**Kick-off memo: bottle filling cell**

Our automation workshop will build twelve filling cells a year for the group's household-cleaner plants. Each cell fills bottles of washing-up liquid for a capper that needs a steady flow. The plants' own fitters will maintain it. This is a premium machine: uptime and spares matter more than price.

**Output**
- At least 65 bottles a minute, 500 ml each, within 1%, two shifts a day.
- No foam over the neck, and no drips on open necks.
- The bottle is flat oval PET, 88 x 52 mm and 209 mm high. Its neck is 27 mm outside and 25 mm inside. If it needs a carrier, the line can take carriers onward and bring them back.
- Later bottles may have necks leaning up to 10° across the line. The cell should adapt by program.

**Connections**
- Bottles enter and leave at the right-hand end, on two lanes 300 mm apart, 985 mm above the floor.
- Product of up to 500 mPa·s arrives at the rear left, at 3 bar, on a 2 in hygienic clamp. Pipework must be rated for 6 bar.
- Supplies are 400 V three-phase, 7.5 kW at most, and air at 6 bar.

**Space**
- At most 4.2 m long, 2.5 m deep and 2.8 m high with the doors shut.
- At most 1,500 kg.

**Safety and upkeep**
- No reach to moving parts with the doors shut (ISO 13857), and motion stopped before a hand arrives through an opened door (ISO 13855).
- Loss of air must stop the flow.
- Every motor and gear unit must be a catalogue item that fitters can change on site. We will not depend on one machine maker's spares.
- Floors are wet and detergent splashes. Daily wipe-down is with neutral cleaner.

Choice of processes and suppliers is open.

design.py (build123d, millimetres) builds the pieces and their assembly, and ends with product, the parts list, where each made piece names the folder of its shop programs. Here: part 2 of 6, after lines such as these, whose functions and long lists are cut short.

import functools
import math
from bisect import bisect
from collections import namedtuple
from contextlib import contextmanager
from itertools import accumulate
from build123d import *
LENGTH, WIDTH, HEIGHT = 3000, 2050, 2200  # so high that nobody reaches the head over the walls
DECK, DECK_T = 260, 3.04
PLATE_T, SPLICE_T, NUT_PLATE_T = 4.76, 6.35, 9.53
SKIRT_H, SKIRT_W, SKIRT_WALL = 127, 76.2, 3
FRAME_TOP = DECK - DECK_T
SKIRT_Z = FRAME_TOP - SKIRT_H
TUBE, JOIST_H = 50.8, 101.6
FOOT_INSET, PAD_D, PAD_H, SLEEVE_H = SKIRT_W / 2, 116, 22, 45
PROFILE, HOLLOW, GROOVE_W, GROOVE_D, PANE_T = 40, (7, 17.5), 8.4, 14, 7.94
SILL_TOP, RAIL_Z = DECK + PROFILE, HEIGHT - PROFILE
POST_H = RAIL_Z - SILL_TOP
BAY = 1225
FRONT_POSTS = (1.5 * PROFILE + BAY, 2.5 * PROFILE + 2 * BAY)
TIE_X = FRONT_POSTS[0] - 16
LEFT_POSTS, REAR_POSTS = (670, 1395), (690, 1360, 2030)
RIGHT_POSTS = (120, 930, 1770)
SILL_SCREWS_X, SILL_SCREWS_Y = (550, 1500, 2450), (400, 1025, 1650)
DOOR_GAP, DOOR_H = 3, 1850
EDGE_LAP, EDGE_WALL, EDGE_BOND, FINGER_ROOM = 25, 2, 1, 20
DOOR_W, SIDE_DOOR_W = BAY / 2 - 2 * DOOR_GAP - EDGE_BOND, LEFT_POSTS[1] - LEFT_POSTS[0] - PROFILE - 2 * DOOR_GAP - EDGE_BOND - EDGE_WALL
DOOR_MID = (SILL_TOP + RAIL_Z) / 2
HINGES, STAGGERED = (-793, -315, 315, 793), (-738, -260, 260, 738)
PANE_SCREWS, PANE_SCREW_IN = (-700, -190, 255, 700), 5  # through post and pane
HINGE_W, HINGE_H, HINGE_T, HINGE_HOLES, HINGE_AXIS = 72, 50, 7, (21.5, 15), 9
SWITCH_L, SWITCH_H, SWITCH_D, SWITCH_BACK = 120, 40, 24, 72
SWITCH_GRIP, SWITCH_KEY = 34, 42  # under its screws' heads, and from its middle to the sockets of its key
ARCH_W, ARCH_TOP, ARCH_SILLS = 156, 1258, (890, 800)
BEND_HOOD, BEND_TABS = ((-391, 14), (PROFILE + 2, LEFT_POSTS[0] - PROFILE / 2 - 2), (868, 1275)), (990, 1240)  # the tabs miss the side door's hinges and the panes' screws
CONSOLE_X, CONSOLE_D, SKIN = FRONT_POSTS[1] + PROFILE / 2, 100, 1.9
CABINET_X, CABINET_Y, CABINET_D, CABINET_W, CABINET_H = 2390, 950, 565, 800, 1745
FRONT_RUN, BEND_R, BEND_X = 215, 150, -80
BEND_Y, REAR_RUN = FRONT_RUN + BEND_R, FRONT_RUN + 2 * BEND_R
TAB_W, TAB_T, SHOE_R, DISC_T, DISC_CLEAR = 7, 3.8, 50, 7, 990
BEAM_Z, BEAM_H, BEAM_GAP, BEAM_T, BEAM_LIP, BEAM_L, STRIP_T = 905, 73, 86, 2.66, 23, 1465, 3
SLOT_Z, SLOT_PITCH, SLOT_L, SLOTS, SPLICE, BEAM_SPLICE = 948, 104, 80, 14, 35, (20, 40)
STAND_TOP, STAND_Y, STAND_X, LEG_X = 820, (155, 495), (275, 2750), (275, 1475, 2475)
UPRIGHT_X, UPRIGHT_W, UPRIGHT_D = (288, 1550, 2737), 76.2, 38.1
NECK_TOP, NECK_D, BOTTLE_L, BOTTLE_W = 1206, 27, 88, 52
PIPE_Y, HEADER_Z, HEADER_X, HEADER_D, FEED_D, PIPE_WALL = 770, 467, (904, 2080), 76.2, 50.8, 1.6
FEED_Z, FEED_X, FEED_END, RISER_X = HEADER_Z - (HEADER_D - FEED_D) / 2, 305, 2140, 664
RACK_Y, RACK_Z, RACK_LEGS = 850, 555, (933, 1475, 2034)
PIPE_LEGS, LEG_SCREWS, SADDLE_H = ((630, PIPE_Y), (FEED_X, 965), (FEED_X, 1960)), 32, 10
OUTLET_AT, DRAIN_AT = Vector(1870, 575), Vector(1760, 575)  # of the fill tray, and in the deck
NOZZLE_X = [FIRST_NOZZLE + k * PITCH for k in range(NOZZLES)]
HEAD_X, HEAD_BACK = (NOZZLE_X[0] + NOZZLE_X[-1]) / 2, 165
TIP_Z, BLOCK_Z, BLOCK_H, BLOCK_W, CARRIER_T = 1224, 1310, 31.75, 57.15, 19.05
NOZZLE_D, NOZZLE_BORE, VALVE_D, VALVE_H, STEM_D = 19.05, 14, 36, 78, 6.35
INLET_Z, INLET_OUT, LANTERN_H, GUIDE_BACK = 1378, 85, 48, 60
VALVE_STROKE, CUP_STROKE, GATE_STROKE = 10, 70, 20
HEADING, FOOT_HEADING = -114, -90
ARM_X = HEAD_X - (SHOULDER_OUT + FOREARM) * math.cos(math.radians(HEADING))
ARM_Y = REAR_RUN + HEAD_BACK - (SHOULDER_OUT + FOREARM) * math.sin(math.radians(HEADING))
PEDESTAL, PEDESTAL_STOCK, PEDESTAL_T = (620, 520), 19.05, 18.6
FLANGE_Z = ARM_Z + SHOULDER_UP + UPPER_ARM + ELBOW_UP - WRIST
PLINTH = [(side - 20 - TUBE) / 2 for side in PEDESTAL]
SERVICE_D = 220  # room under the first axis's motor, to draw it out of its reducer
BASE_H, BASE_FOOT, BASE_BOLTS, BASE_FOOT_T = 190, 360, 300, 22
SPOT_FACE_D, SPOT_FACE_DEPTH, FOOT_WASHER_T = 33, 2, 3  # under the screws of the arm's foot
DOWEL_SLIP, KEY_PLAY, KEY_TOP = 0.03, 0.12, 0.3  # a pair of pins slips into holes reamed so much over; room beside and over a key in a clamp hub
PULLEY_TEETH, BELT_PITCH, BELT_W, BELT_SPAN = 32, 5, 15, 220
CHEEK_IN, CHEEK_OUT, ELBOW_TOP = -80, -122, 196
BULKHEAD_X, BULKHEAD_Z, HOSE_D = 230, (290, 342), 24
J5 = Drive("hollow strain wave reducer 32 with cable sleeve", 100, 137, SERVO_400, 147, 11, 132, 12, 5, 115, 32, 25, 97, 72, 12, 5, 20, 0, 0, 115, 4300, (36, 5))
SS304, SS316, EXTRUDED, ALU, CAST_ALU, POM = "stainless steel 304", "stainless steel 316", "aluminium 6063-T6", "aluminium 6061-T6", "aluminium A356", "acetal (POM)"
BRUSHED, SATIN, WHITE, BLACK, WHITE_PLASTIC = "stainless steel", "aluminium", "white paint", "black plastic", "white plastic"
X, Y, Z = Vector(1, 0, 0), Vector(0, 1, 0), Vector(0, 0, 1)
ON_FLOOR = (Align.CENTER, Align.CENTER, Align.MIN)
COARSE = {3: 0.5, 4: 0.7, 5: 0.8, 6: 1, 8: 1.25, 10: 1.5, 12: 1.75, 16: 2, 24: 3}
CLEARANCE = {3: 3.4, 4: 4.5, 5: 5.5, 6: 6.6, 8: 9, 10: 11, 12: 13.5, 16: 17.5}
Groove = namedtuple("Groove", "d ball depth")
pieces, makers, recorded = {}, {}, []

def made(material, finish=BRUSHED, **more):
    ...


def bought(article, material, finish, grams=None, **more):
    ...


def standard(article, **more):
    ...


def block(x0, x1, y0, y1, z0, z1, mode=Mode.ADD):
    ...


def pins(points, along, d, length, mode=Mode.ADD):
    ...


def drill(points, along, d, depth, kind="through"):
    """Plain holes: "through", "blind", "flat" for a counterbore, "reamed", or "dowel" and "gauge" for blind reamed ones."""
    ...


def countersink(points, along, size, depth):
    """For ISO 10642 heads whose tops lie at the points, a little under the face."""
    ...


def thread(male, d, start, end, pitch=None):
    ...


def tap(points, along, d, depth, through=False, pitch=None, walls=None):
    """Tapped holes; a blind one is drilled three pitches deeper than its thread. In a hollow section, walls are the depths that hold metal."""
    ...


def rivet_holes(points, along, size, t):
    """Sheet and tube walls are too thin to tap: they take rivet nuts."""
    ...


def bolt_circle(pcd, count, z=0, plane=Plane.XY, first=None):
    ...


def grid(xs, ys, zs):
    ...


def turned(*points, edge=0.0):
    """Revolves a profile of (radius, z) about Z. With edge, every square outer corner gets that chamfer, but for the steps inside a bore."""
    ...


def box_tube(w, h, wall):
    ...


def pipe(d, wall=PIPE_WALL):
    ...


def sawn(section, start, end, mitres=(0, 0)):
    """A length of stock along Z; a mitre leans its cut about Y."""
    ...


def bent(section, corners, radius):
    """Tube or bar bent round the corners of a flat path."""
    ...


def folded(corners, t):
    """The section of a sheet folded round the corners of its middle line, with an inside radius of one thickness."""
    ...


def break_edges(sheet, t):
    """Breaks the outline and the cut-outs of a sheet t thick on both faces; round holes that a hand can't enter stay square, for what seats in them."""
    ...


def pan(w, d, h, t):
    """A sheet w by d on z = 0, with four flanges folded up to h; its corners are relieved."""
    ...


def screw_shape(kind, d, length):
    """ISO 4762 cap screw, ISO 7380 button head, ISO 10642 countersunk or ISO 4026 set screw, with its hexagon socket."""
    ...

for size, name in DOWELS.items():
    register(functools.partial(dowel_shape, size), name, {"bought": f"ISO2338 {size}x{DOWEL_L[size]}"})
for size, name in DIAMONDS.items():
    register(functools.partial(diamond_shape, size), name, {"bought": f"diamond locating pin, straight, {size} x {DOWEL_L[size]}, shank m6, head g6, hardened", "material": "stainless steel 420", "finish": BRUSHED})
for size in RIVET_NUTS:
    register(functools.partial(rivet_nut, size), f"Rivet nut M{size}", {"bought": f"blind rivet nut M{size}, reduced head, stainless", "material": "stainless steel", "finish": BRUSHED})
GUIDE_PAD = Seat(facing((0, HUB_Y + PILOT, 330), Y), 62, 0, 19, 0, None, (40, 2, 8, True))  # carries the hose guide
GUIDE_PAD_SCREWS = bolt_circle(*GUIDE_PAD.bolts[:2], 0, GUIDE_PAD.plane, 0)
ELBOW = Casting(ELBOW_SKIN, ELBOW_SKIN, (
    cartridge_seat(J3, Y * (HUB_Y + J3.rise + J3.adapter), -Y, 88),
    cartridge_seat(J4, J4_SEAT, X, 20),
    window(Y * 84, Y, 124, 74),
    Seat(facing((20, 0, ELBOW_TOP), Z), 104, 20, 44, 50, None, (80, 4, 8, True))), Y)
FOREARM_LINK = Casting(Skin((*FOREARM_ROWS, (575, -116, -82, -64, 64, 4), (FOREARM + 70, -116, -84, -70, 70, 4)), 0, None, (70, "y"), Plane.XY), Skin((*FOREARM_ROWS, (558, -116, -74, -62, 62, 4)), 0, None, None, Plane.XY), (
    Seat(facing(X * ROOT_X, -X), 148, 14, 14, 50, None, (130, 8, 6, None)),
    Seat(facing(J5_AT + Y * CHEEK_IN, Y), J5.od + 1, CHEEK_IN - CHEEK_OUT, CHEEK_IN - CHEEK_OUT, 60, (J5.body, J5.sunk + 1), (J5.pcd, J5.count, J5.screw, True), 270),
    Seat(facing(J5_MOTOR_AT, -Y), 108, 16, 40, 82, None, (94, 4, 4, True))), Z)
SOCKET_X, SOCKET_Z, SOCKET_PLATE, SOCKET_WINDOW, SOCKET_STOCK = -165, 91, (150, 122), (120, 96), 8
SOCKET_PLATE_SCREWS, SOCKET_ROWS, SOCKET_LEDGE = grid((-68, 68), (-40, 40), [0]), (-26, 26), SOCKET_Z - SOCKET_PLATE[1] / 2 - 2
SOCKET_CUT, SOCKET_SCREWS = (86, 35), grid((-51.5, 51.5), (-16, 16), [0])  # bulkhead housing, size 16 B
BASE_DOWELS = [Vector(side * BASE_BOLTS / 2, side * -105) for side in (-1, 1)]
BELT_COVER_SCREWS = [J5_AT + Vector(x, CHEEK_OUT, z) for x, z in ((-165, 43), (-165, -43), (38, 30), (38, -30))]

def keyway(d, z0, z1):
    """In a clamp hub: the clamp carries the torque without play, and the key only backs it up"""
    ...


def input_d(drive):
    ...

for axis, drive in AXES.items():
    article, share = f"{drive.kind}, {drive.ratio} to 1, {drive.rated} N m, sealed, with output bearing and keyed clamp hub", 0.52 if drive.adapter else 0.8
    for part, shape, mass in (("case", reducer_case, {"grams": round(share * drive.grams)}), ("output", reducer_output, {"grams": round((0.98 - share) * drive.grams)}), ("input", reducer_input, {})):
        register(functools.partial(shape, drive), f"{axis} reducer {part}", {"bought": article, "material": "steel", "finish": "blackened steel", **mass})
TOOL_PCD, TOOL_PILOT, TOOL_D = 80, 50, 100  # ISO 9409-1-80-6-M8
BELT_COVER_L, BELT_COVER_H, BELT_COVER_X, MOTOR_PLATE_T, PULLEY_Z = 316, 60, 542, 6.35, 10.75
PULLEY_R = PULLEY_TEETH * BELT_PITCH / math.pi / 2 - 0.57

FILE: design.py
@made("PA12", WHITE_PLASTIC)
def make_belt_cover():
    bosses = [(p.X - BELT_COVER_X, p.Z, 0) for p in BELT_COVER_SCREWS]
    with BuildPart() as cover:
        with BuildSketch():
            RectangleRounded(BELT_COVER_L, 104, 20)
        extrude(amount=BELT_COVER_H)
        fillet(cover.edges().group_by(Axis.Z)[-1], 14)
        with BuildPart(mode=Mode.SUBTRACT) as room:
            with BuildSketch():
                RectangleRounded(BELT_COVER_L - 6, 98, 17)
            extrude(amount=BELT_COVER_H - 3)
            fillet(room.edges().group_by(Axis.Z)[-1], 11)
            pins(bosses, Z, 15, BELT_COVER_H, Mode.SUBTRACT)
        pins(bosses, Z, CLEARANCE[4], 5, Mode.SUBTRACT)
        pins([Vector(p) + Z * 5 for p in bosses], Z, 9, BELT_COVER_H, Mode.SUBTRACT)
    return cover.part


@made(SS304)
def make_wrist_motor_plate():
    with BuildPart() as plate:
        with BuildSketch():
            RectangleRounded(82, 84, 7)
            Circle(J5.motor.pilot / 2 + 0.2, mode=Mode.SUBTRACT)
            with Locations(*bolt_circle(*FOREARM_LINK.seats[2].bolts[:2])):
                SlotOverall(7.5, 4.8, mode=Mode.SUBTRACT)  # slots tension the belt
        extrude(amount=MOTOR_PLATE_T)
        tap(bolt_circle(J5.motor.pcd, 4), Z, J5.motor.screw, MOTOR_PLATE_T, through=True)
    return plate.part


def pulley(bore):
    with BuildPart() as wheel:
        Cylinder(PULLEY_R, BELT_W + 2, align=ON_FLOOR)
        pins(bolt_circle(2 * PULLEY_R - 1, PULLEY_TEETH), Z, 3.1, BELT_W + 2, Mode.SUBTRACT)
        pins([Z * -1.5, Z * (BELT_W + 2)], Z, 2 * PULLEY_R + 6, 1.5)
        pins([Z * -2], Z, bore + 0.02, 30, Mode.SUBTRACT)
        keyway(bore, -2, 30)
    return wheel.part


@bought("timing pulley HTD 5M, 32 teeth, 15 mm belt, keyed clamp bore 14", "aluminium", SATIN)
def make_motor_pulley():
    return pulley(J5.motor.shaft)


@bought("timing pulley HTD 5M, 32 teeth, 15 mm belt, keyed clamp bore 30", "aluminium", SATIN)
def make_reducer_pulley():
    return pulley(input_d(J5))


@bought("timing belt HTD 5M, 15 wide, endless, 600 long", "rubber", "black rubber", 32, flexible=True)
def make_wrist_belt():
    with BuildPart() as belt:
        with BuildSketch():
            SlotCenterToCenter(BELT_SPAN, 2 * PULLEY_R + 3.5)
            SlotCenterToCenter(BELT_SPAN, 2 * PULLEY_R + 0.02, mode=Mode.SUBTRACT)
        extrude(amount=BELT_W)
    return belt.part


@made(SS304)
def make_socket_plate():
    """It lies on the base with liquid gasket"""
    with BuildPart() as plate:
        with BuildSketch():
            RectangleRounded(*SOCKET_PLATE, 6)
            with Locations(*[(0, y) for y in SOCKET_ROWS]):
                RectangleRounded(*SOCKET_CUT, 2, mode=Mode.SUBTRACT)
        extrude(amount=PLATE_T)
        drill(SOCKET_PLATE_SCREWS, Z, CLEARANCE[5], PLATE_T)
        tap([p + Y * y for y in SOCKET_ROWS for p in SOCKET_SCREWS], Z, 4, PLATE_T, through=True)
    return plate.part


HOOD_TOP = 112


@bought("heavy-duty connector size 16 B, IP65, coded, for three motors: 12 contacts 500 V 16 A, 24 contacts 250 V 10 A and earth, with its plug and hood", "aluminium", "grey paint", 620)
def make_harness_socket():
    with BuildPart() as socket:
        with BuildSketch():
            RectangleRounded(113, 43, 3)
        extrude(amount=4)
        with BuildSketch():
            RectangleRounded(93, 43, 5)
        extrude(amount=HOOD_TOP - 24)
        fillet(socket.edges().group_by(Axis.Z)[-1], 4)
        with BuildSketch():
            RectangleRounded(SOCKET_CUT[0] - 2, SOCKET_CUT[1] - 2, 2)
        extrude(amount=-16)
        Cylinder(15, HOOD_TOP, align=ON_FLOOR)
        for side in (-1, 1):
            block(-30, 30, side * 21, side * 24, 18, 44)  # locking lever
        pins(SOCKET_SCREWS, Z, CLEARANCE[4], 4, Mode.SUBTRACT)
    return socket.part


# ---------------------------------------------------------------- arm: hose bulkhead on the elbow
SHELF_Z, SHELF_T, SHELF_W, SHELF_TOP, ISLAND_X = 257, 4.76, 290, 374, BULKHEAD_X - 45
HOSE_PORTS = [(y, z) for y in (-118, -64, 64, 118) for z in BULKHEAD_Z]
CONDUIT_D, HOSE_DROP = 38.1, 55
DECK_SEAT, PLUG_T, PLUG_GROOVE = ELBOW.seats[3], 4, (-6.65, -4)


@made(ALU, SATIN)
def make_elbow_plug():
    """Shuts the core hole under the shelf's posts, with an O-ring in the bore"""
    spigot, root, (low, high) = DECK_SEAT.bore / 2 - 0.05, DECK_SEAT.bore / 2 - 1.5, PLUG_GROOVE
    with BuildPart() as plug:
        turned((0, -10), (spigot - 0.5, -10), (spigot, -9.5), (spigot, low), (root, low), (root, high), (spigot, high), (spigot, 0), (DECK_SEAT.boss / 2, 0), (DECK_SEAT.boss / 2, PLUG_T), (0, PLUG_T))
        drill(bolt_circle(*DECK_SEAT.bolts[:2], PLUG_T), -Z, CLEARANCE[8], PLUG_T)
    return plug.part


@standard("ORING 47x2", material="rubber EPDM")
def make_plug_seal():
    with BuildPart() as ring:
        Torus(24.5, 1)
    return ring.part


@made(SS304)
def make_hose_shelf():
    low, high, wall = SHELF_Z + SHELF_T / 2, SHELF_TOP - SHELF_T / 2, BULKHEAD_X - SHELF_T / 2
    with BuildPart() as shelf:
        extrude(Plane.XZ * folded([(-30, low), (wall, low), (wall, high), (wall - 70, high)], SHELF_T), SHELF_W / 2, both=True)
        drill([(BULKHEAD_X, y, z) for y, z in HOSE_PORTS], -X, 19.3, SHELF_T)
        drill([(BULKHEAD_X, 0, BULKHEAD_Z[1] - 8)], -X, CONDUIT_D + 0.3, SHELF_T)
        drill(bolt_circle(*DECK_SEAT.bolts[:2], SHELF_Z - ELBOW_TOP, DECK_SEAT.plane), Z, CLEARANCE[8], SHELF_T)
        tap(grid([ISLAND_X], (-88, 88), [SHELF_TOP]), -Z, 4, SHELF_T, through=True)
        break_edges(shelf, SHELF_T)
    return shelf.part


@made(SS304)
def make_shelf_post():
    with BuildPart() as post:
        sawn(pipe(15.875, 3), PLUG_T, SHELF_Z - ELBOW_TOP)
    return post.part


def spout(radius, back, lead, tail):
    """Corners of a tube that runs out along X through the bulkhead and turns down."""
    corner = X * (lead + radius * math.tan(math.radians(HOSE_DROP / 2)))
    return [X * -back, corner, corner + X.rotate(Axis.Y, HOSE_DROP) * (corner.X - lead + tail)]


HOSE_SPOUT, AIR_SPOUT = spout(38, 20, 15, 20), spout(76, 45, 15, 60)
BARB_L, BARB_GROOVES, GLAND_GRIP, CONDUIT_GLAND_L = 32, (10, 17, 24), 24, 40


@made(SS316)
def make_hose_elbow():
    with BuildPart() as elbow:
        bent(pipe(NOZZLE_D), HOSE_SPOUT, 38)
    return elbow.part


@made(SS316)
def make_hose_barb():
    """Welded on by its end at z = 0; the clamp presses the hose into its three grooves"""
    outer, bore = NOZZLE_D / 2, NOZZLE_D / 2 - PIPE_WALL
    grooves = [p for z in BARB_GROOVES for p in ((outer, z), (outer - 0.6, z), (outer - 0.6, z + 3), (outer, z + 3))]
    with BuildPart() as barb:
        turned((bore, 0), (outer, 0), *grooves, (outer, BARB_L - 2), (outer - 0.8, BARB_L), (bore, BARB_L))
    return barb.part


HOSE_CLAMP_L = 29


@bought("bolted hose clamp for a 19 x 24 hose, with a collar that grips the tail", "stainless steel", BRUSHED, 45)
def make_hose_clamp():
    """Its mouth lies on z = 0, flush with the tail's end."""
    with BuildPart() as clamp:
        turned((HOSE_D / 2, 0), (14, 0), (14, -HOSE_CLAMP_L), (NOZZLE_D / 2, -HOSE_CLAMP_L), (NOZZLE_D / 2, 3 - HOSE_CLAMP_L), (HOSE_D / 2, 3 - HOSE_CLAMP_L), edge=0.5)
    return clamp.part


@made(SS304)
def make_conduit_elbow():
    with BuildPart() as elbow:
        bent(pipe(CONDUIT_D, 3), AIR_SPOUT, 76)
    return elbow.part


@bought("clamp fitting for a 34 mm conduit on a 1.5 in tube", "aluminium", SATIN, 70)
def make_conduit_fitting():
    with BuildPart() as fitting:
        turned((CONDUIT_D / 2, -GLAND_GRIP), (23, -GLAND_GRIP), (23, CONDUIT_GLAND_L - GLAND_GRIP), (17, CONDUIT_GLAND_L - GLAND_GRIP), (17, 0), (CONDUIT_D / 2, 0), edge=1)
    return fitting.part


# The hose guide stands out from the upper arm, in front of all that the elbow sweeps
HOSE_GUIDE_Z, HOSE_GUIDE_X, HOSE_GUIDE_END, HOSE_HOLE = 366, (146, 234), 60, 32
HOSE_COLUMNS, HOSE_ROWS, LEAD_WAY = (170, 210), {-1: (-85, -125), 1: (-5, 35)}, Vector(190, -45, HOSE_GUIDE_Z)
HOSE_WAYS = [*grid(HOSE_COLUMNS, HOSE_ROWS[-1] + HOSE_ROWS[1], [HOSE_GUIDE_Z]), LEAD_WAY]


@made(SS304)
def make_hose_guide():
    (_, face, height), (near, far) = GUIDE_PAD.plane.origin, HOSE_GUIDE_X
    wall, shelf = face + PLATE_T / 2, HOSE_GUIDE_Z - PLATE_T / 2
    with BuildPart() as guide:
        extrude(Plane.YZ.offset(near) * folded([(wall, height), (wall, shelf), (HOSE_GUIDE_END, shelf)], PLATE_T), far - near, dir=X)
        block(-GUIDE_PAD.boss / 2, far, face, face + PLATE_T, height - 30, height + 20)
        drill(GUIDE_PAD_SCREWS, Y, CLEARANCE[8], PLATE_T)
        drill(HOSE_WAYS, -Z, HOSE_HOLE, PLATE_T)
    return guide.part


@bought("rubber grommet for a 32 hole in 5 mm plate, 24 bore", "rubber EPDM", "black rubber")
def make_hose_bush():
    r, bore = HOSE_HOLE / 2, HOSE_D / 2
    with BuildPart() as ring:
        turned((bore, -PLATE_T - 2), (r + 0.6, -PLATE_T - 2), (r + 0.6, -PLATE_T), (r, -PLATE_T), (r, 0), (r + 3, 0), (r + 2, 4), (bore, 4))
    return ring.part


@bought("valve island, 8 x 5/2 solenoid valves 24 V 1 W, spring return, 4 mm push-in ports", "aluminium", SATIN, 900)
def make_valve_island():
    with BuildPart() as island:
        block(-25, 25, -96, 96, 0, 6)
        block(-25, 25, -80, 80, 6, 26)
        for y in range(-70, 71, 20):
            block(-22, 22, y - 8, y + 8, 26, 42)
            pins(grid((-12, 12), [y], [42]), Z, 9, 8)
            pins([(25, y, 16)], X, 11, 7)
        pins(grid([0], (-88, 88), [0]), Z, CLEARANCE[4], 6, Mode.SUBTRACT)
    return island.part


# ---------------------------------------------------------------- filling head
BLOCK_TOP = BLOCK_Z + BLOCK_H
BLOCK_FRONT, BLOCK_BACK, BLOCK_SCREWS, SEAT_D = -30, 122, grid((-16, 16), [104], [0]), 24
TUBE_TOP, INLET_FACE, GASKET_T = BLOCK_Z + 6, 38, 1.6
LANTERN_Z = BLOCK_TOP + VALVE_H + GASKET_T
CYLINDER_Z, NOSE, ROD_OUT = LANTERN_Z + LANTERN_H + PLATE_T, 20, 24 + VALVE_STROKE
CUP_Z, CUP_H, GUIDE_ROD_D, COLLAR_H = NECK_TOP + 2, 12, 9.525, 10
TIP_H, TIP_BORE, POPPET_H, STEM_SOCKET, SEAL_Z, GUIDE_SEAT, PORT_Z = 14, 12, 14, 6, 2.6, 20, (8, 62)
BLOCK_DOWELS, SPOOL_DOWELS = grid([0], (91, 115), [0]), grid((-TOOL_PCD / 2, TOOL_PCD / 2), [0], [0])
STEM_Z, STEM_TOP = TIP_Z + POPPET_H - STEM_SOCKET, CYLINDER_Z - ROD_OUT
ELBOW_TOP_Z, FERRULE_H = 1425, 70
SPOOL_H, STUB_D = FLANGE_Z - BLOCK_Z, NOZZLE_D - 0.1
COUPLING_AT, COUPLING_H, COUPLING_SCREWS = Vector(98, -20, BLOCK_Z), 80, [Vector(-34, 0), Vector(34, -12)]


@made(ALU, SATIN)
def make_nozzle_carrier():
    half = NOZZLE_X[-1] - HEAD_X + BLOCK_W / 2 + 6
    with BuildPart() as carrier:
        with BuildSketch() as outline:
            Polygon((-half, -82), (half, -82), (half, -42), (150, -42), (48, 58), (-48, 58), (-150, -42), (-half, -42), align=None)
            fillet(outline.vertices(), 10)
            Circle(20, mode=Mode.SUBTRACT)
        extrude(amount=-CARRIER_T)
        drill(bolt_circle(TOOL_PCD, 6), -Z, CLEARANCE[8], CARRIER_T)
        tap([p + Vector(x - HEAD_X, -HEAD_BACK) for x in NOZZLE_X for p in BLOCK_SCREWS], -Z, 6, CARRIER_T, through=True)
        tap([COUPLING_AT - Z * BLOCK_Z + p for p in COUPLING_SCREWS], -Z, 6, CARRIER_T, through=True)
        drill([p + Vector(x - HEAD_X, -HEAD_BACK) for x in NOZZLE_X for p in BLOCK_DOWELS], -Z, 6, CARRIER_T, "reamed")
        drill(SPOOL_DOWELS, -Z, 8, CARRIER_T, "reamed")
    return carrier.part


@made(ALU, SATIN)
def make_head_spool():
    with BuildPart() as spool:
        turned((15, -5), (19.8, -5), (19.8, 0), (TOOL_D / 2, 0), (TOOL_D / 2, SPOOL_H), (TOOL_PILOT / 2 - 0.02, SPOOL_H), (TOOL_PILOT / 2 - 0.02, SPOOL_H + 5), (15, SPOOL_H + 5), edge=0.5)
        drill(bolt_circle(TOOL_PCD, 6, SPOOL_H), -Z, CLEARANCE[8], SPOOL_H)
        drill([(TOOL_PCD / 2, 0, SPOOL_H)], -Z, 8, 12, "dowel")
        drill(SPOOL_DOWELS, Z, 8 + DOWEL_SLIP, 12, "dowel")
    return spool.part


@bought("multiple tube coupling, 16 push-in ways, with conduit gland", "aluminium", SATIN, 240)
def make_tube_coupling():
    with BuildPart() as coupling:
        block(-41, 41, -20, 8, 0, 6)
        block(-26, 26, -20, 20, 0, 54)
        Cylinder(19, COUPLING_H, align=ON_FLOOR)
        pins(COUPLING_SCREWS, Z, CLEARANCE[6], 6, Mode.SUBTRACT)
    return coupling.part


@made(ALU, SATIN)
def make_nozzle_block():
    """Lies along Z, with the nozzle's axis along Y."""
    top = Y * BLOCK_H / 2
    with BuildPart() as clamp:
        sawn({"type": "rect", "w": BLOCK_W, "h": BLOCK_H}, BLOCK_FRONT, BLOCK_BACK)
        tap([Z * BLOCK_FRONT], Z, 8, -BLOCK_FRONT - SEAT_D / 2 + 1, through=True)
        drill([top], -Y, SEAT_D, BLOCK_H, "reamed")
        drill([top + Z * GUIDE_BACK], -Y, 9.8, BLOCK_H)
        drill([top + Vector(p.X, 0, p.Y) for p in BLOCK_SCREWS], -Y, CLEARANCE[6], BLOCK_H)
        drill([top + Vector(p.X, 0, p.Y) for p in BLOCK_DOWELS], -Y, 6 + DOWEL_SLIP, BLOCK_H, "reamed")
    return clamp.part


@made(SS316)
def make_valve_body():
    low, inlet, seat, bore = -BLOCK_H - 4, INLET_Z - BLOCK_TOP, SEAT_D / 2 - 0.02, NOZZLE_BORE / 2
    with BuildPart() as body:
        turned((9.6, low), (seat, low), (seat, 0), (VALVE_D / 2, 0), (VALVE_D / 2, VALVE_H), (10, VALVE_H), (10, VALVE_H - 14), (9.25, VALVE_H - 14), (9.25, VALVE_H - GUIDE_SEAT), (bore, VALVE_H - GUIDE_SEAT), (bore, low + 10), (9.6, low + 10), edge=0.4)
        thread(False, 20, Z * VALVE_H, Z * (VALVE_H - 14), 1.5)
        drill([(0, -VALVE_D / 2, inlet)], Y, NOZZLE_D, 4, "flat")
        drill([(0, 4 - VALVE_D / 2, inlet)], Y, 12, 14, "flat")
    return body.part


@made(SS316)
def make_nozzle_tube():
    with BuildPart() as tube:
        sawn(pipe(NOZZLE_D), TIP_H, TUBE_TOP - TIP_Z)
    return tube.part


@made(SS316)
def make_nozzle_tip():
    """The poppet's seat. A cone leads the O-ring in from above, and a bevel leads the nozzle into the neck"""
    outer, bore, seat = NOZZLE_D / 2, NOZZLE_D / 2 - PIPE_WALL, TIP_BORE / 2
    with BuildPart() as tip:
        turned((seat + 0.4, 0), (7.5, 0), (outer, 4), (outer, TIP_H), (bore, TIP_H), (bore, 9), (seat, 4.5), (seat, 0.8))
    return tip.part


def gasket_groove(flange):
    """ISO 2852: the groove for the gasket's bead, in the face on z = 0."""
    groove = {25: Groove(20.2, 1.587, 0.75), 64: Groove(56.5, 3.969, 1.6), 91: Groove(83.5, 3.969, 1.6)}[flange]
    with Locations((0, 0, groove.depth - groove.ball / 2)):
        Torus(groove.d / 2, groove.ball / 2, mode=Mode.SUBTRACT)
    recorded.append(groove)


def ferrule(d, flange, length, ribs=()):
    """An ISO 2852 clamp ferrule: its face on z = 0, its weld end or ribbed hose tail at z = length."""
    bore, lip = d / 2 - PIPE_WALL, 2.85
    shank = [p for z in ribs for p in ((d / 2, z), (d / 2 - 0.5, z), (d / 2 - 0.5, z + 3), (d / 2, z + 3))]
    with BuildPart() as end:
        turned((bore, 0), (flange / 2, 0), (flange / 2, lip), (d / 2, lip + round((flange - d) / 2 * math.tan(math.radians(20)), 2)), *shank, (d / 2, length), (bore, length))
        gasket_groove(flange)
    return end.part


@made(SS316)
def make_inlet_stub():
    return ferrule(STUB_D, 25, INLET_FACE - VALVE_D / 2 + 4)


def hygienic_clamp(flange):
    """A hinged clamp round two ferrules that meet on z = 0, with its wing nut; its vee and its gasket are not drawn"""
    r = flange / 2 + 8
    with BuildPart() as clamp:
        turned((flange / 2, -7), (r - 3, -7), (r, -3), (r, 3), (r - 3, 7), (flange / 2, 7))
        block(r - 3, r + 12, -9, 9, -5, 5)
        pins([(-r - 1, 0, -6)], Z, 11, 12)
        pins([(r + 6, 9, 0)], Y, 10, 12)
        block(r - 7, r + 19, 21, 31, -1.5, 1.5)
    return clamp.part


@bought("hygienic clamp ISO 2852, 25 ferrule, with EPDM gasket", "stainless steel", BRUSHED, 110)
def make_small_clamp():
    return hygienic_clamp(25)


@bought("hygienic elbow 3/4 in, clamp ferrule to M22x1.5", "stainless steel 316", BRUSHED)
def make_inlet_elbow():
    out, up = INLET_OUT - INLET_FACE, ELBOW_TOP_Z - INLET_Z
    with BuildPart() as elbow:
        bent(pipe(NOZZLE_D), [(0, 0, 0), (0, -out, 0), (0, -out, up)], 24)
        pins([(0, 0, 0)], -Y, 25, 3)
        pins([(0, -out, up)], -Z, 22, 10)
        pins([(0, 0, 0)], -Y, NOZZLE_D - 2 * PIPE_WALL, 3, Mode.SUBTRACT)
        pins([(0, -out, up)], -Z, NOZZLE_D - 2 * PIPE_WALL, 10, Mode.SUBTRACT)
        thread(True, 22, (0, -out, up), (0, -out, up - 10), 1.5)
    return elbow.part


@bought("hose end for a 19 x 24 hose, swivel nut M22 x 1.5 with its seal, swaged sleeve", "stainless steel 316", BRUSHED)
def make_hose_ferrule():
    with BuildPart() as end:
        turned((11, 0), (13.5, 0), (13.5, 22), (15, 22), (15, FERRULE_H), (HOSE_D / 2, FERRULE_H), (HOSE_D / 2, 28), (9.5, 28), (9.5, FERRULE_H), (7.5, FERRULE_H), (7.5, 10), (11, 10), edge=0.4)
        thread(False, 22, Z * 0, Z * 10, 1.5)
    return end.part


@bought("flat sealing ring 20 x 28 x 2", "rubber EPDM", "black rubber")
def make_lantern_gasket():
    """The lantern's thread squeezes it by a fifth."""
    with BuildPart() as ring:
        turned((10.1, -1), (14, -1), (14, 1), (10.1, 1))
    return ring.part


LANTERN_SPIGOT, SEAL_BORE, SEAL_ROOF = 12, 12.7, -7


@made(SS316)
def make_lantern():
    """Carries the cylinder; the liquid presses the stem's seal up against its shoulder, and its window shows a leak."""
    low, seal = -LANTERN_SPIGOT, SEAL_BORE / 2
    with BuildPart() as lantern:
        turned((seal, low), (9, low), (10, low + 1), (10, -3), (8.9, -3), (8.9, 0), (15, 0), (15, LANTERN_H), (11, LANTERN_H), (11, LANTERN_H - 18), (10.25, LANTERN_H - 18), (10.25, 8), (3.3, 8), (3.3, SEAL_ROOF), (seal, SEAL_ROOF), edge=0.3)
        thread(True, 20, Z * low, Z * -3, 1.5)
        thread(False, 22, Z * LANTERN_H, Z * (LANTERN_H - 18), 1.5)
        drill([(-15, 0, 18)], X, 14, 30)
    return lantern.part


@bought("rod seal 1/4 x 1/2 x 5/32 in", "rubber FKM", "black rubber")
def make_stem_seal():
    with BuildPart() as seal:
        turned((STEM_D / 2 - 0.25, 0), (SEAL_BORE / 2 + 0.25, 0), (SEAL_BORE / 2 + 0.25, -4), (STEM_D / 2 - 0.25, -4))
    return seal.part


@made(POM, WHITE_PLASTIC)
def make_stem_guide():
    """Lies on the step in the valve body; it guides the stem and shuts the seal in."""
    height = GUIDE_SEAT + GASKET_T - LANTERN_SPIGOT - 0.3
    with BuildPart() as bush:
        turned((3.25, 0), (9.15, 0), (9.15, height), (3.25, height), edge=0.4)
    return bush.part


def stud_end(d, size, z, way, length=8):
    """Profile of a stud with its relief, from a shoulder at z."""
    root, relief = size / 2 - 0.7 * COARSE[size], 2 if size > 4 else 1.6
    thread(True, size, Z * (z + way * length), Z * (z + way * relief))
    return [(d / 2, z), (root, z), (root, z + way * relief), (size / 2, z + way * relief), (size / 2, z + way * (length - size / 2 + root)), (root, z + way * length), (0, z + way * length)][::way]


STEM_NECK_D, STEM_NECK_L, STEM_CONE_L = 5.5, 6, 1.6


@made(SS316)
def make_valve_stem():
    """The neck carries shoulder and cross hole clear through the seal's lip, and a 15 degree cone leads the lip onto the stem"""
    top = STEM_TOP - STEM_Z
    neck = top - STEM_NECK_L
    with BuildPart() as stem:
        turned((0, 0), (STEM_D / 2 - 0.5, 0), (STEM_D / 2, 0.5), (STEM_D / 2, neck - STEM_CONE_L), (STEM_NECK_D / 2, neck), *stud_end(STEM_NECK_D, 4, top, 1, 7))
        drill([(-STEM_NECK_D / 2, 0, top - 4)], X, 2.5, STEM_NECK_D)  # a tommy bar holds it here
    return stem.part


@made(SS316)
def make_poppet():
    """Welded to the stem. Its O-ring seals in the tip's bore, squeezed by a fifth, so the stem's length needs no setting."""
    plug, root = TIP_BORE / 2 - 0.125, TIP_BORE / 2 - 1.2
    with BuildPart() as poppet:
        turned((0, 0), (plug - 0.5, 0), (plug, 0.5), (plug, SEAL_Z - 1), (root, SEAL_Z - 1), (root, SEAL_Z + 1), (plug, SEAL_Z + 1), (plug, 9), (4.4, POPPET_H), (0, POPPET_H))
        drill([Z * POPPET_H], -Z, 6.4, STEM_SOCKET, "flat")
    return poppet.part


@standard("ORING 9.5x1.5", material="rubber EPDM")
def make_poppet_seal():
    with BuildPart() as ring:
        Torus(5.5, 0.75)
    return ring.part


def cylinder_barrel(rod, stroke, ports):
    """ISO 6432, bore 20: the shoulder lies on z = 0, and the rod points to -Z."""
    back = 60 + stroke
    with BuildPart() as barrel:
        turned((rod / 2 + 0.05, -NOSE), (11, -NOSE), (11, 0), (13.5, 0), (13.5, 16), (10.65, 16), (10.65, back - 16), (13.5, back - 16), (13.5, back), (11, back), (11, back + 22), (0, back + 22), (0, 30), (rod / 2 + 0.05, 30), edge=0.6)
        for side in (-1, 1):
            block(-11, 11, side * 8, side * 11, back + 2, back + 22, Mode.SUBTRACT)
        pins([(0, -11, back + 11)], Y, 8, 22, Mode.SUBTRACT)
        pins([(0, -10, z) for z in ports], -Y, 11, 14)
        thread(True, 22, Z * -NOSE, Z * 0, 1.5)
    return barrel.part


CYLINDER = "round air cylinder ISO 6432, 20 x 10, double acting with a 30 N spring that drives it out, female rod end M4, 218 N out and 128 N in at 6 bar, with its push-in fittings"


@bought(CYLINDER, "aluminium", SATIN, 150)
def make_air_cylinder():
    return cylinder_barrel(8, VALVE_STROKE, PORT_Z)


@bought(CYLINDER, "stainless steel", "chrome", 20)
def make_air_cylinder_rod():
    with BuildPart() as rod:
        turned((0, -ROD_OUT), (4, -ROD_OUT), (4, 29.5 - VALVE_STROKE), (0, 29.5 - VALVE_STROKE))
        for side in (-1, 1):
            block(-4, 4, side * 3.5, side * 4, -ROD_OUT, 5 - ROD_OUT, Mode.SUBTRACT)
        tap([Z * -ROD_OUT], Z, 4, 12)
    return rod.part

def circlip_neck(d, groove, z):
    """Profile of a neck that passes a plate from z and takes a DIN 471 circlip over it."""
    r, seat = d / 2 - 0.05, z + PLATE_T + 0.1
    return [(r, z), (r, seat), (groove / 2, seat), (groove / 2, seat + 1.3), (r, seat + 1.3), (r, seat + 3.5)]


def circlip(groove, width):
    with BuildPart() as ring:
        turned((groove / 2, 0), (groove / 2 + width, 0), (groove / 2 + width, 1.2), (groove / 2, 1.2))
        block(-1.8, 1.8, 0, -groove, 0, 1.2, Mode.SUBTRACT)
    return ring.part


SLEEVE_NECK, CUP_NECK = (18, 17), (25, 23.9)


@bought("shaft circlip DIN 471 18 x 1.2, stainless", "stainless spring steel 301", BRUSHED, flexible=True)
def make_sleeve_circlip():
    return circlip(SLEEVE_NECK[1], 2.4)


@bought("shaft circlip DIN 471 25 x 1.2, stainless", "stainless spring steel 301", BRUSHED, flexible=True)
def make_cup_circlip():
    return circlip(CUP_NECK[1], 3)


def link_plate(front, back):
    """A plate from the nozzle's axis back to its guide rod."""
    with BuildSketch() as outline:
        lean = math.asin((front - back) / GUIDE_BACK)
        c, s = math.cos(lean), math.sin(lean)
        Polygon((front * c, front * s), (back * c, GUIDE_BACK + back * s), (-back * c, GUIDE_BACK + back * s), (-front * c, front * s), align=None)
        Circle(front)
        with Locations((0, GUIDE_BACK)):
            Circle(back)
    extrude(outline.sketch, PLATE_T, dir=Z)


@made(SS304)
def make_cylinder_plate():
    with BuildPart() as plate:
        link_plate(24, 16)
        drill([Z * 0], Z, 22.3, PLATE_T)
        drill([Y * GUIDE_BACK], Z, SLEEVE_NECK[0] + 0.2, PLATE_T)
    return plate.part


SLEEVE_L = CYLINDER_Z - PLATE_T - BLOCK_TOP - COLLAR_H - CUP_STROKE


@made(POM, WHITE_PLASTIC)
def make_guide_sleeve():
    with BuildPart() as sleeve:
        turned((4.9, -SLEEVE_L), (11, -SLEEVE_L), (11, 0), *(neck := circlip_neck(*SLEEVE_NECK, 0)), (4.9, neck[-1][1]))
    return sleeve.part


@made(SS304)
def make_guide_rod():
    with BuildPart() as rod:
        sawn({"type": "round", "d": GUIDE_ROD_D}, 0, 225)
        tap([Z * 0], Z, 5, 10)
    return rod.part


def set_collar(bore, d, h):
    with BuildPart() as collar:
        turned((bore / 2, 0), (d / 2, 0), (d / 2, h), (bore / 2, h), edge=0.5)
        block(0, d, -0.6, 0.6, 0, h, Mode.SUBTRACT)
    return collar.part


@bought("clamp collar 3/8 in", "stainless steel", BRUSHED)
def make_rod_collar():
    return set_collar(GUIDE_ROD_D, 22, COLLAR_H)


@made(SS304)
def make_cup_plate():
    with BuildPart() as plate:
        link_plate(30, 10)
        drill([Z * 0], Z, CUP_NECK[0] + 0.2, PLATE_T)
        drill([Y * GUIDE_BACK], Z, CLEARANCE[5], PLATE_T)
    return plate.part


@made(POM, WHITE_PLASTIC)
def make_centring_cup():
    with BuildPart() as cup:
        turned((19, 0), (25, 0), (25, CUP_H), *(neck := circlip_neck(*CUP_NECK, CUP_H)), (9.9, neck[-1][1]), (9.9, 8))
    return cup.part


# ---------------------------------------------------------------- base, pedestal and stand
SKIRT, JOIST, SQUARE, SMALL_SQUARE = box_tube(SKIRT_W, SKIRT_H, SKIRT_WALL), box_tube(TUBE, JOIST_H, 3), box_tube(TUBE, TUBE, 3), box_tube(38.1, 38.1, 1.9)
MITRED, EDGE = (-45, 45), PROFILE / 2
SILL_SCREWS = grid(SILL_SCREWS_X, (EDGE, WIDTH - EDGE), [DECK]) + grid((EDGE, LENGTH - EDGE), SILL_SCREWS_Y, [DECK])
CABINET_SCREWS = grid((150, CABINET_D - 150), (80, CABINET_W - 80), [0])
LEG_PLATES = [Pos(x, y, DECK) for x, y in PIPE_LEGS] + [Pos(x, RACK_Y, DECK) * Rot(0, 0, 90) for x in RACK_LEGS]
LEG_HOLES = grid((-LEG_SCREWS, LEG_SCREWS), [0], [0])
DECK_NUTS = SILL_SCREWS + [p + Vector(CABINET_X, CABINET_Y, DECK) for p in CABINET_SCREWS] + [(plate * Pos(p)).position for plate in LEG_PLATES for p in LEG_HOLES]
DECK_SHEET = LENGTH / 3


def length_of(section, length, mitres=(0, 0)):
    with BuildPart() as bar:
        sawn(section, -length / 2, length / 2, mitres)
    return bar.part


def skirt(span, screws):
    with BuildPart() as tube:
        sawn(SKIRT, (SKIRT_W - span) / 2, (span - SKIRT_W) / 2, MITRED)
        drill([(SKIRT_W / 2 - EDGE, SKIRT_H / 2, s - span / 2) for s in screws], -Y, 13, SKIRT_WALL)  # room for the deck's rivet nuts
        drill(grid([0], [-SKIRT_H / 2], (-span / 2 + 200, span / 2 - 200)), Y, 6, SKIRT_WALL)  # vents
    return tube.part


@made(SS304)
def make_long_skirt():
    return skirt(LENGTH, SILL_SCREWS_X)


@made(SS304)
def make_short_skirt():
    return skirt(WIDTH, SILL_SCREWS_Y)


@made(SS304)
def make_joist():
    return length_of(JOIST, WIDTH - 2 * SKIRT_W)


def deck_sheet(k):
    with BuildPart() as sheet:
        block(0, DECK_SHEET, 0, WIDTH, 0, DECK_T)
        rivet_holes([(p.X - k * DECK_SHEET, p.Y, DECK_T) for p in DECK_NUTS if p.X // DECK_SHEET == k], -Z, 6, DECK_T)
        if ARM_X // DECK_SHEET == k:
            pins([(ARM_X - k * DECK_SHEET, ARM_Y, 0)], Z, SERVICE_D, DECK_T, Mode.SUBTRACT)
        if DRAIN_AT.X // DECK_SHEET == k:
            drill([DRAIN_AT - X * k * DECK_SHEET], Z, 34, DECK_T)
        break_edges(sheet, DECK_T)
    return sheet.part


@made(SS304)
def make_left_deck():
    return deck_sheet(0)


@made(SS304)
def make_middle_deck():
    return deck_sheet(1)


@made(SS304)
def make_right_deck():
    return deck_sheet(2)


@made(SS304)
def make_deck_drain():
    """Takes what the fill tray and the deck collect to the plant's gully"""
    with BuildPart() as tube:
        sawn(pipe(38.1), SKIRT_Z - 30, FRAME_TOP)
    return tube.part


@made(SS304)
def make_foot_sleeve():
    with BuildPart() as sleeve:
        turned((12, 0), (25, 0), (25, SLEEVE_H), (12.5, SLEEVE_H), (12.5, 32), (12, 32), edge=0.5)
        thread(False, 24, Z * 0, Z * 32)
    return sleeve.part


FOOT = "levelling foot M24 x 100, base 116, 3000 kg"


@bought(FOOT, "PA6-GF30", BLACK)
def make_foot_pad():
    with BuildPart() as pad:
        turned((0, 0), (PAD_D / 2 - 3, 0), (PAD_D / 2, 4), (PAD_D / 2, 14), (PAD_D / 2 - 8, PAD_H - 3), (20, PAD_H), (12, PAD_H), (12, 10), (0, 10))
    return pad.part


@bought(FOOT, "stainless steel", BRUSHED)
def make_foot_stem():
    with BuildPart() as stem:
        turned((0, 10), (12, 10), (12, PAD_H), (18, PAD_H), (12, PAD_H + 8), (12, 120), (10, 122), (0, 122))
        thread(True, 24, Z * 122, Z * 40)
    return stem.part


def nut(d, flats, height):
    with BuildPart() as hexagon:
        with BuildSketch():
            RegularPolygon(flats / 2, 6, major_radius=False)
            Circle(d / 2, mode=Mode.SUBTRACT)
        extrude(amount=height)
    return hexagon.part


@standard("ISO4032 M24", finish=BRUSHED)
def make_foot_nut():
    return nut(24, 36, 21.5)


def lock_nut(d, flats, height, overall):
    with BuildPart() as locking:
        add(nut(d, flats, height))
        turned((d / 2, height), (0.47 * flats, height), (0.4 * flats, overall), (d / 2, overall))
    return locking.part


@standard("ISO7040 M6", finish=BRUSHED)
def make_small_nut():
    return lock_nut(6, 10, 5.2, 7)


@standard("ISO7040 M8", finish=BRUSHED)
def make_bearing_nut():
    return lock_nut(8, 13, 6.8, 9.2)


@made(SS304)
def make_pedestal_side():
    return length_of(JOIST, 2 * PLINTH[0], MITRED)


@made(SS304)
def make_pedestal_end():
    return length_of(JOIST, 2 * PLINTH[1], MITRED)


ARM_BOLTS = grid((-BASE_BOLTS / 2, BASE_BOLTS / 2), (-BASE_BOLTS / 2, BASE_BOLTS / 2), [0])


@standard("ISO7089 M16", finish="blackened steel")
def make_arm_foot_washer():
    """Hardened, 300 HV; it keeps the screw's head from sinking into the casting"""
    with BuildPart() as washer:
        turned((8.5, 0), (15, 0), (15, FOOT_WASHER_T), (8.5, FOOT_WASHER_T))
    return washer.part


@made(SS304)
def make_pedestal_plate():
    """Its top is ground flat, and short stitch welds keep it so; a round pin and a diamond pin place the arm on it"""
    with BuildPart() as plate:
        with BuildSketch():
            RectangleRounded(*PEDESTAL, 15)
            Circle(SERVICE_D / 2, mode=Mode.SUBTRACT)
        extrude(amount=-PEDESTAL_T)
        tap(ARM_BOLTS, -Z, 16, PEDESTAL_T, through=True)
        drill([p.rotate(Axis.Z, FOOT_HEADING) for p in BASE_DOWELS], -Z, 10, PEDESTAL_T, "reamed")
    return plate.part


@made(SS304)
def make_stand_leg():
    return length_of(SQUARE, STAND_TOP - TUBE - DECK)


@made(SS304)
def make_stand_rail():
    return length_of(SQUARE, STAND_X[1] - STAND_X[0], MITRED)


@made(SS304)
def make_stand_end():
    return length_of(SQUARE, STAND_Y[1] - STAND_Y[0], MITRED)


@made(SS304)
def make_stand_tie():
    return length_of(SQUARE, STAND_Y[1] - STAND_Y[0] - TUBE)


UPRIGHT_H = 150


@made(SS304)
def make_upright():
    with BuildPart() as post:
        sawn(box_tube(UPRIGHT_W, UPRIGHT_D, 3), 0, UPRIGHT_H)
        rivet_holes([(0, UPRIGHT_D / 2, SLOT_Z - STAND_TOP)], -Y, 6, 3)
    return post.part


def end_cap(w, h):
    with BuildPart() as cap:
        with BuildSketch():
            RectangleRounded(w - 1, h - 1, 4)
        extrude(amount=SKIN)
    return cap.part


@made(SS304)
def make_upright_cap():
    return end_cap(UPRIGHT_W, UPRIGHT_D)


@made(SS304)
def make_beam_saddle():
    """Two stand out from each upright, under both channels of a run; the notch clears the return strips"""
    width = BEAM_GAP + 2 * BEAM_T
    with BuildPart() as saddle:
        with BuildSketch():
            Polygon((0, 0), (0, -27), (30, -27), (width, -14), (width, 0), (width - 12, 0), (width - 12, -3), (12, -3), (12, 0), align=None)
        extrude(amount=NUT_PLATE_T)
    return saddle.part


TRAY_L = 1090
# The fill tray runs under the whole stroke of the head, and falls to its drain
FILL_TRAY_X, FILL_TRAY_Y, FILL_TRAY_H, FILL_TRAY_LOW, FILL_TRAY_FALL, CRADLE_X = (340, 1900), (472, 602), 32, 829, 0.5, (450, 1100, 1750)
FILL_TRAY = Pos(FILL_TRAY_X[1], 0, FILL_TRAY_LOW) * Rot(0, FILL_TRAY_FALL, 0) * Pos(-FILL_TRAY_X[1], 0, 0)
FILL_TRAY_MID = Vector(sum(FILL_TRAY_X) / 2, sum(FILL_TRAY_Y) / 2)


@made(SS304)
def make_fill_tray():
    """It lifts out for washing. Its corners are welded shut after folding, and drawn open"""
    with BuildPart() as tray:
        pan(FILL_TRAY_X[1] - FILL_TRAY_X[0], FILL_TRAY_Y[1] - FILL_TRAY_Y[0], FILL_TRAY_H, SKIN)
        drill([OUTLET_AT - FILL_TRAY_MID], Z, 15, SKIN)
    return tray.part


@made(SS304)
def make_tray_cradle():
    """Welded to the back of the stand's rail at x = 0; the tray lies on y = 0, in front of its toe"""
    front, back = (y - STAND_Y[1] - TUBE / 2 for y in FILL_TRAY_Y)
    with BuildPart() as cradle:
        with BuildSketch():
            Polygon((front, 0), (front, -8), (0, -8), (0, -50), (20, -50), (back + 11, -12), (back + 11, 6), (back + 1, 6), (back + 1, 0), align=None)
        extrude(amount=SPLICE_T)
    return cradle.part


@made(SS304)
def make_drip_tray():
    """Its corners are welded shut after folding, and drawn open"""
    with BuildPart() as tray:
        pan(TRAY_L, 150, 48, SKIN)
        drill([(TRAY_L / 2 - 40, 0, 0)], Z, 20, SKIN)  # drain
    return tray.part


# ---------------------------------------------------------------- guard
def guard_profile(*grooves):
    """A 40 x 40 extrusion with four hollows; grooves names the faces (0 is +X, 90 is +Y) that take a pane."""
    outline, h, g, (near, far) = [], PROFILE / 2, GROOVE_W / 2, HOLLOW
    for turn in (0, 90, 180, 270):
        side = [(h, 1 - h), *([(h, -g), (h - GROOVE_D, -g), (h - GROOVE_D, g), (h, g)] if turn in grooves else []), (h, h - 1)]
        outline += [Vector(p).rotate(Axis.Z, turn) for p in side]
    rooms = [[Vector(p).rotate(Axis.Z, turn) for p in ((near, near), (far, near), (far, far), (near, far))] for turn in (0, 90, 180, 270)]
    flat = lambda points: [(round(p.X, 3), round(p.Y, 3)) for p in points]
    return {"type": "polygon", "outline": flat(outline), "holes": [flat(room) for room in rooms]}


def end_taps(start, end):
    tap([Z * start], Z, 6, 18)
    tap([Z * end], -Z, 6, 18)


POST_GROOVES = {"Front corner post": [90], "Side door post": [270], "Rear corner post": [0, 270], "Rear post": [0, 180], "Side post": [90]}


def pane_screw(turn):
    """Where a screw enters a post to cross the groove at that angle, and its direction."""
    into = -Y if turn % 180 == 0 else X
    return X.rotate(Axis.Z, turn) * (EDGE - PANE_SCREW_IN) - into * EDGE, into


def guard_post(grooves=(), hinges=(), face=-Y, tabs=()):
    with BuildPart() as post:
        sawn(guard_profile(*grooves), -POST_H / 2, POST_H / 2)
        end_taps(-POST_H / 2, POST_H / 2)
        if hinges:
            tap([face * EDGE + Z * (z + dz) for z in hinges for dz in (-HINGE_HOLES[1], HINGE_HOLES[1])], -face, 6, 11)
        if tabs:
            tap([X * -EDGE + Z * (z - DOOR_MID) for z in tabs], X, 6, 11)
        for turn in grooves:
            spot, into = pane_screw(turn)
            walls = ((0, EDGE - HOLLOW[1]), (EDGE - HOLLOW[0], EDGE - GROOVE_W / 2), (EDGE + GROOVE_W / 2, EDGE + HOLLOW[0]))
            tap([spot + Z * z for z in PANE_SCREWS], into, 4, 30, through=True, walls=walls)
    return post.part


@made(EXTRUDED, SATIN)
def make_front_corner_post():
    return guard_post(POST_GROOVES["Front corner post"], HINGES, tabs=BEND_TABS)


@made(EXTRUDED, SATIN)
def make_middle_post():
    return guard_post([], HINGES + STAGGERED)


@made(EXTRUDED, SATIN)
def make_console_post():
    return guard_post([], HINGES)


@made(EXTRUDED, SATIN)
def make_side_door_post():
    return guard_post(POST_GROOVES["Side door post"], HINGES, -X, BEND_TABS)


@made(EXTRUDED, SATIN)
def make_rear_corner_post():
    return guard_post(POST_GROOVES["Rear corner post"])


@made(EXTRUDED, SATIN)
def make_rear_post():
    return guard_post(POST_GROOVES["Rear post"])


@made(EXTRUDED, SATIN)
def make_side_post():
    return guard_post(POST_GROOVES["Side post"])


CONSOLE_SCREWS = (CONSOLE_X + 60, LENGTH - 100)
FRONT_SCREWS = FRONT_POSTS + CONSOLE_SCREWS
HOOD_SCREWS = (CONSOLE_X + 110, LENGTH - 140)
BAY_MIDDLES = [x - EDGE - BAY / 2 for x in FRONT_POSTS]
SIDE_SWITCH, SWITCH_SCREWS = LEFT_POSTS[1] - EDGE - SWITCH_BACK - 20, (-24, 24)
FRONT_SWITCHES = [x + side * SWITCH_BACK for x in BAY_MIDDLES for side in (-1, 1)]
CATCH_AHEAD, CATCH_SCREWS, CATCH_H = 20, (-12, 12), 24
FRONT_CATCHES = [x + side * (SWITCH_BACK - CATCH_AHEAD) for x in BAY_MIDDLES for side in (-1, 1)]
CUBE_GRIP, SUNK = 7, 0.2


def guard_rail(span, outer, posts, down=(), switches=(), catches=(), lid=(), tie=None):
    """A rail along Z from the corner at z = 0; outer is its face away from the posts."""
    with BuildPart() as rail:
        sawn(guard_profile(), PROFILE, span - PROFILE)
        end_taps(PROFILE, span - PROFILE)
        for places, face in ((posts, outer), (down, -outer), ([tie[0]] if tie else [], tie and tie[1])):
            if places:
                countersink([face * (EDGE - SUNK) + Z * z for z in places], -face, 6, PROFILE)
        for places, pair in ((switches, SWITCH_SCREWS), (catches, CATCH_SCREWS)):
            if places:
                tap([outer * -EDGE + Z * (z + dz) for z in places for dz in pair], outer, 4, 9)
        if lid:
            tap([outer * EDGE + Z * z for z in lid], -outer, 6, 12)
    return rail.part


@made(EXTRUDED, SATIN)
def make_front_sill():
    return guard_rail(LENGTH, -Y, FRONT_SCREWS, SILL_SCREWS_X, catches=FRONT_CATCHES)


@made(EXTRUDED, SATIN)
def make_rear_sill():
    return guard_rail(LENGTH, -Y, REAR_POSTS, SILL_SCREWS_X)


@made(EXTRUDED, SATIN)
def make_left_sill():
    return guard_rail(WIDTH, -Y, LEFT_POSTS, SILL_SCREWS_Y, catches=[SIDE_SWITCH + CATCH_AHEAD])


@made(EXTRUDED, SATIN)
def make_right_sill():
    return guard_rail(WIDTH, -Y, RIGHT_POSTS, SILL_SCREWS_Y)


@made(EXTRUDED, SATIN)
def make_front_top_rail():
    return guard_rail(LENGTH, Y, FRONT_SCREWS, switches=FRONT_SWITCHES, lid=HOOD_SCREWS, tie=(TIE_X, -X))


@made(EXTRUDED, SATIN)
def make_rear_top_rail():
    return guard_rail(LENGTH, Y, REAR_POSTS, tie=(TIE_X, X))


@made(EXTRUDED, SATIN)
def make_left_top_rail():
    return guard_rail(WIDTH, Y, LEFT_POSTS, switches=[SIDE_SWITCH])


@made(EXTRUDED, SATIN)
def make_right_top_rail():
    return guard_rail(WIDTH, Y, RIGHT_POSTS)


@made(EXTRUDED, SATIN)
def make_top_tie():
    return guard_rail(WIDTH, Y, ())


@made(EXTRUDED, SATIN)
def make_corner_cube():
    """Joins the profiles that lie toward +X, +Y and +Z."""
    with BuildPart() as cube:
        sawn({**guard_profile(), "holes": []}, -EDGE, EDGE)
        for way in (X, Y, Z):
            drill([way * -EDGE], way, 11, PROFILE - CUBE_GRIP, "flat")
            drill([way * (EDGE - CUBE_GRIP)], way, CLEARANCE[6], CUBE_GRIP)
    return cube.part


@standard("ISO10642 M6x55", finish="blackened steel")
def make_tie_screw():
    return screw_shape("Countersunk", 6, 55)


@bought("hole plug 11 mm", "TPE", BLACK)
def make_hole_plug():
    with BuildPart() as plug:
        turned((0, 1.4), (6, 1.2), (7.5, 0.6), (7.5, 0), (5.7, 0), (5.7, -4), (5, -5), (0, -5))
    return plug.part


PANE_PLAY, DOOR_HOLE = 2, 8  # polycarbonate grows 1.2 mm more than the posts over 15 K
PANE_REACH, PANE_H = GROOVE_D - PANE_PLAY, POST_H - PANE_PLAY
NOTCH_X = 2740  # passes the mains cord and the air line


@bought("self-adhesive EPDM foam tape 7 x 3, 200 long", "foam", "black rubber")
def make_pane_pad():
    """Keeps a pane from rattling; drawn squeezed by a third."""
    with BuildPart() as pad:
        Box(200, 7, PANE_PLAY, align=ON_FLOOR)
    return pad.part


def pane_width(a, b):
    return b - a - PROFILE + 2 * PANE_REACH


def pane(width, height=PANE_H, arches=(), arch_h=0, foot=SILL_TOP, between=0):
    """A clear pane from x = 0 and y = 0, which stands at the height foot. An arch opens from its lower edge; between cuts back the strip between two."""
    edge, rows = PANE_REACH - PANE_SCREW_IN, [DOOR_MID + z - foot for z in PANE_SCREWS]
    with BuildPart() as sheet:
        with BuildSketch():
            Rectangle(width, height, align=Align.MIN)
            for x, w in arches:
                with Locations((x, 0)):
                    RectangleRounded(w, 2 * arch_h, min(60, w / 2 - 1), mode=Mode.SUBTRACT)
        extrude(amount=PANE_T)
        if between:
            block(arches[0][0], arches[1][0], 0, between, 0, PANE_T, Mode.SUBTRACT)
        drill(grid((edge, width - edge), [y for y in rows if 0 < y < height], [PANE_T]), -Z, 6, PANE_T)
    return sheet.part


def arched_pane(posts, sill, width, between=0):
    start = posts[0] + EDGE - PANE_REACH
    return pane(pane_width(*posts), SILL_TOP + PANE_H - sill, [(run - start, width) for run in (FRONT_RUN, REAR_RUN)], ARCH_TOP - sill, sill, between)


LEFT_BAY, RIGHT_BAY, FEED_SILL = (EDGE, LEFT_POSTS[0]), RIGHT_POSTS[:2], FEED_Z + 40


@made("PC", "clear")
def make_left_arch_pane():
    return arched_pane(LEFT_BAY, ARCH_SILLS[0], ARCH_W, DISC_CLEAR - ARCH_SILLS[0])


@made("PC", "clear")
def make_left_low_pane():
    return pane(pane_width(*LEFT_BAY), ARCH_SILLS[0] - SILL_TOP)


@made("PC", "clear")
def make_right_arch_pane():
    return arched_pane(RIGHT_BAY, ARCH_SILLS[1], 120)


@made("PC", "clear")
def make_right_low_pane():
    return pane(pane_width(*RIGHT_BAY), ARCH_SILLS[1] - SILL_TOP)


@made("PC", "clear")
def make_left_rear_pane():
    return pane(pane_width(LEFT_POSTS[1], WIDTH - EDGE))


@made("PC", "clear")
def make_right_rear_pane():
    return pane(pane_width(RIGHT_POSTS[2], WIDTH - EDGE))


@made("PC", "clear")
def make_rear_pane():
    return pane(pane_width(*REAR_POSTS[:2]))


@made("PC", "clear")
def make_feed_pane():
    return pane(pane_width(EDGE, REAR_POSTS[0]), PANE_H, [(FEED_X - PROFILE + PANE_REACH, 70)], FEED_SILL - SILL_TOP)


@made("PC", "clear")
def make_wide_rear_pane():
    return pane(pane_width(REAR_POSTS[2], LENGTH - EDGE), PANE_H, [(NOTCH_X - REAR_POSTS[2] - EDGE + PANE_REACH, 70)], 70)


@made(SS304)
def make_bend_hood():
    """Closes the conveyor's bend outside the left arches: its rim stands between two posts, and its tabs lie on them.
    Its corners are welded shut after folding, and drawn open"""
    (back, rim), (y0, y1), (z0, z1) = BEND_HOOD
    w, d, heights = y1 - y0, z1 - z0, [z - (z0 + z1) / 2 for z in BEND_TABS]
    with BuildPart() as hood:
        pan(w, d, rim - back, SKIN)
        for side in (-1, 1):
            for y in heights:
                block(side * (w / 2 - 1), side * (w / 2 + 34), y - 18, y + 18, -back - SKIN, -back)
        drill(grid((-w / 2 - 22, w / 2 + 22), heights, [-back]), -Z, CLEARANCE[6], SKIN)
        drill([(0, -d / 2, 60)], Y, 8, SKIN)  # drain
    return hood.part


# ---------------------------------------------------------------- doors
ACTUATOR_T, ACTUATOR_DROP, ACTUATOR_SCREWS, STRIKE_UP = 6, 22, (-15, 15), 17
FRONT_LATCH, SIDE_LATCH = BAY / 2 - DOOR_GAP / 2 - SWITCH_BACK, SIDE_SWITCH - LEFT_POSTS[0] - EDGE - DOOR_GAP / 2


def hinge_holes(x, heights, z=0):
    return [Vector(x, h + dh, z) for h in heights for dh in (-HINGE_HOLES[1], HINGE_HOLES[1])]


def door_pane(width, hinges, latch):
    """The hinges' axis lies along Y at x = 0."""
    with BuildPart() as door:
        block(DOOR_GAP / 2, DOOR_GAP / 2 + width, -DOOR_H / 2, DOOR_H / 2, 0, PANE_T)
        drill(hinge_holes(HINGE_HOLES[0], hinges, PANE_T), -Z, DOOR_HOLE, PANE_T)
        drill([(latch + dx, POST_H / 2 - ACTUATOR_DROP, PANE_T) for dx in ACTUATOR_SCREWS], -Z, CLEARANCE[4], PANE_T)
        drill([(latch - SWITCH_KEY, POST_H / 2 - ACTUATOR_DROP, PANE_T)], -Z, DOOR_HOLE, PANE_T)  # way of the key that frees the lock
        drill([(latch + CATCH_AHEAD + dx, STRIKE_UP - POST_H / 2, PANE_T) for dx in CATCH_SCREWS], -Z, CLEARANCE[4], PANE_T)
    return door.part


@made("PC", "clear")
def make_front_door():
    return door_pane(DOOR_W, HINGES, FRONT_LATCH)


@made("PC", "clear")
def make_staggered_door():
    return door_pane(DOOR_W, STAGGERED, FRONT_LATCH)


@made("PC", "clear")
def make_side_door():
    return door_pane(SIDE_DOOR_W, HINGES, SIDE_LATCH)


@made(EXTRUDED, SATIN)
def make_door_edge():
    """Stiffens a door's free edge, and stands out toward +Y as a pull over its whole height. Its elastic bed lets the pane grow."""
    slot, mouth, back = PANE_T / 2 + EDGE_BOND, -EDGE_LAP, EDGE_BOND + EDGE_WALL
    leg = slot + EDGE_WALL
    pull = leg + FINGER_ROOM
    outline = [(mouth, -leg), (back, -leg), (back, pull + EDGE_WALL), (mouth, pull + EDGE_WALL), (mouth, pull), (EDGE_BOND, pull), (EDGE_BOND, leg), (mouth, leg), (mouth, slot), (EDGE_BOND, slot), (EDGE_BOND, -slot), (mouth, -slot)]
    return length_of({"type": "polygon", "outline": outline, "holes": []}, DOOR_H)
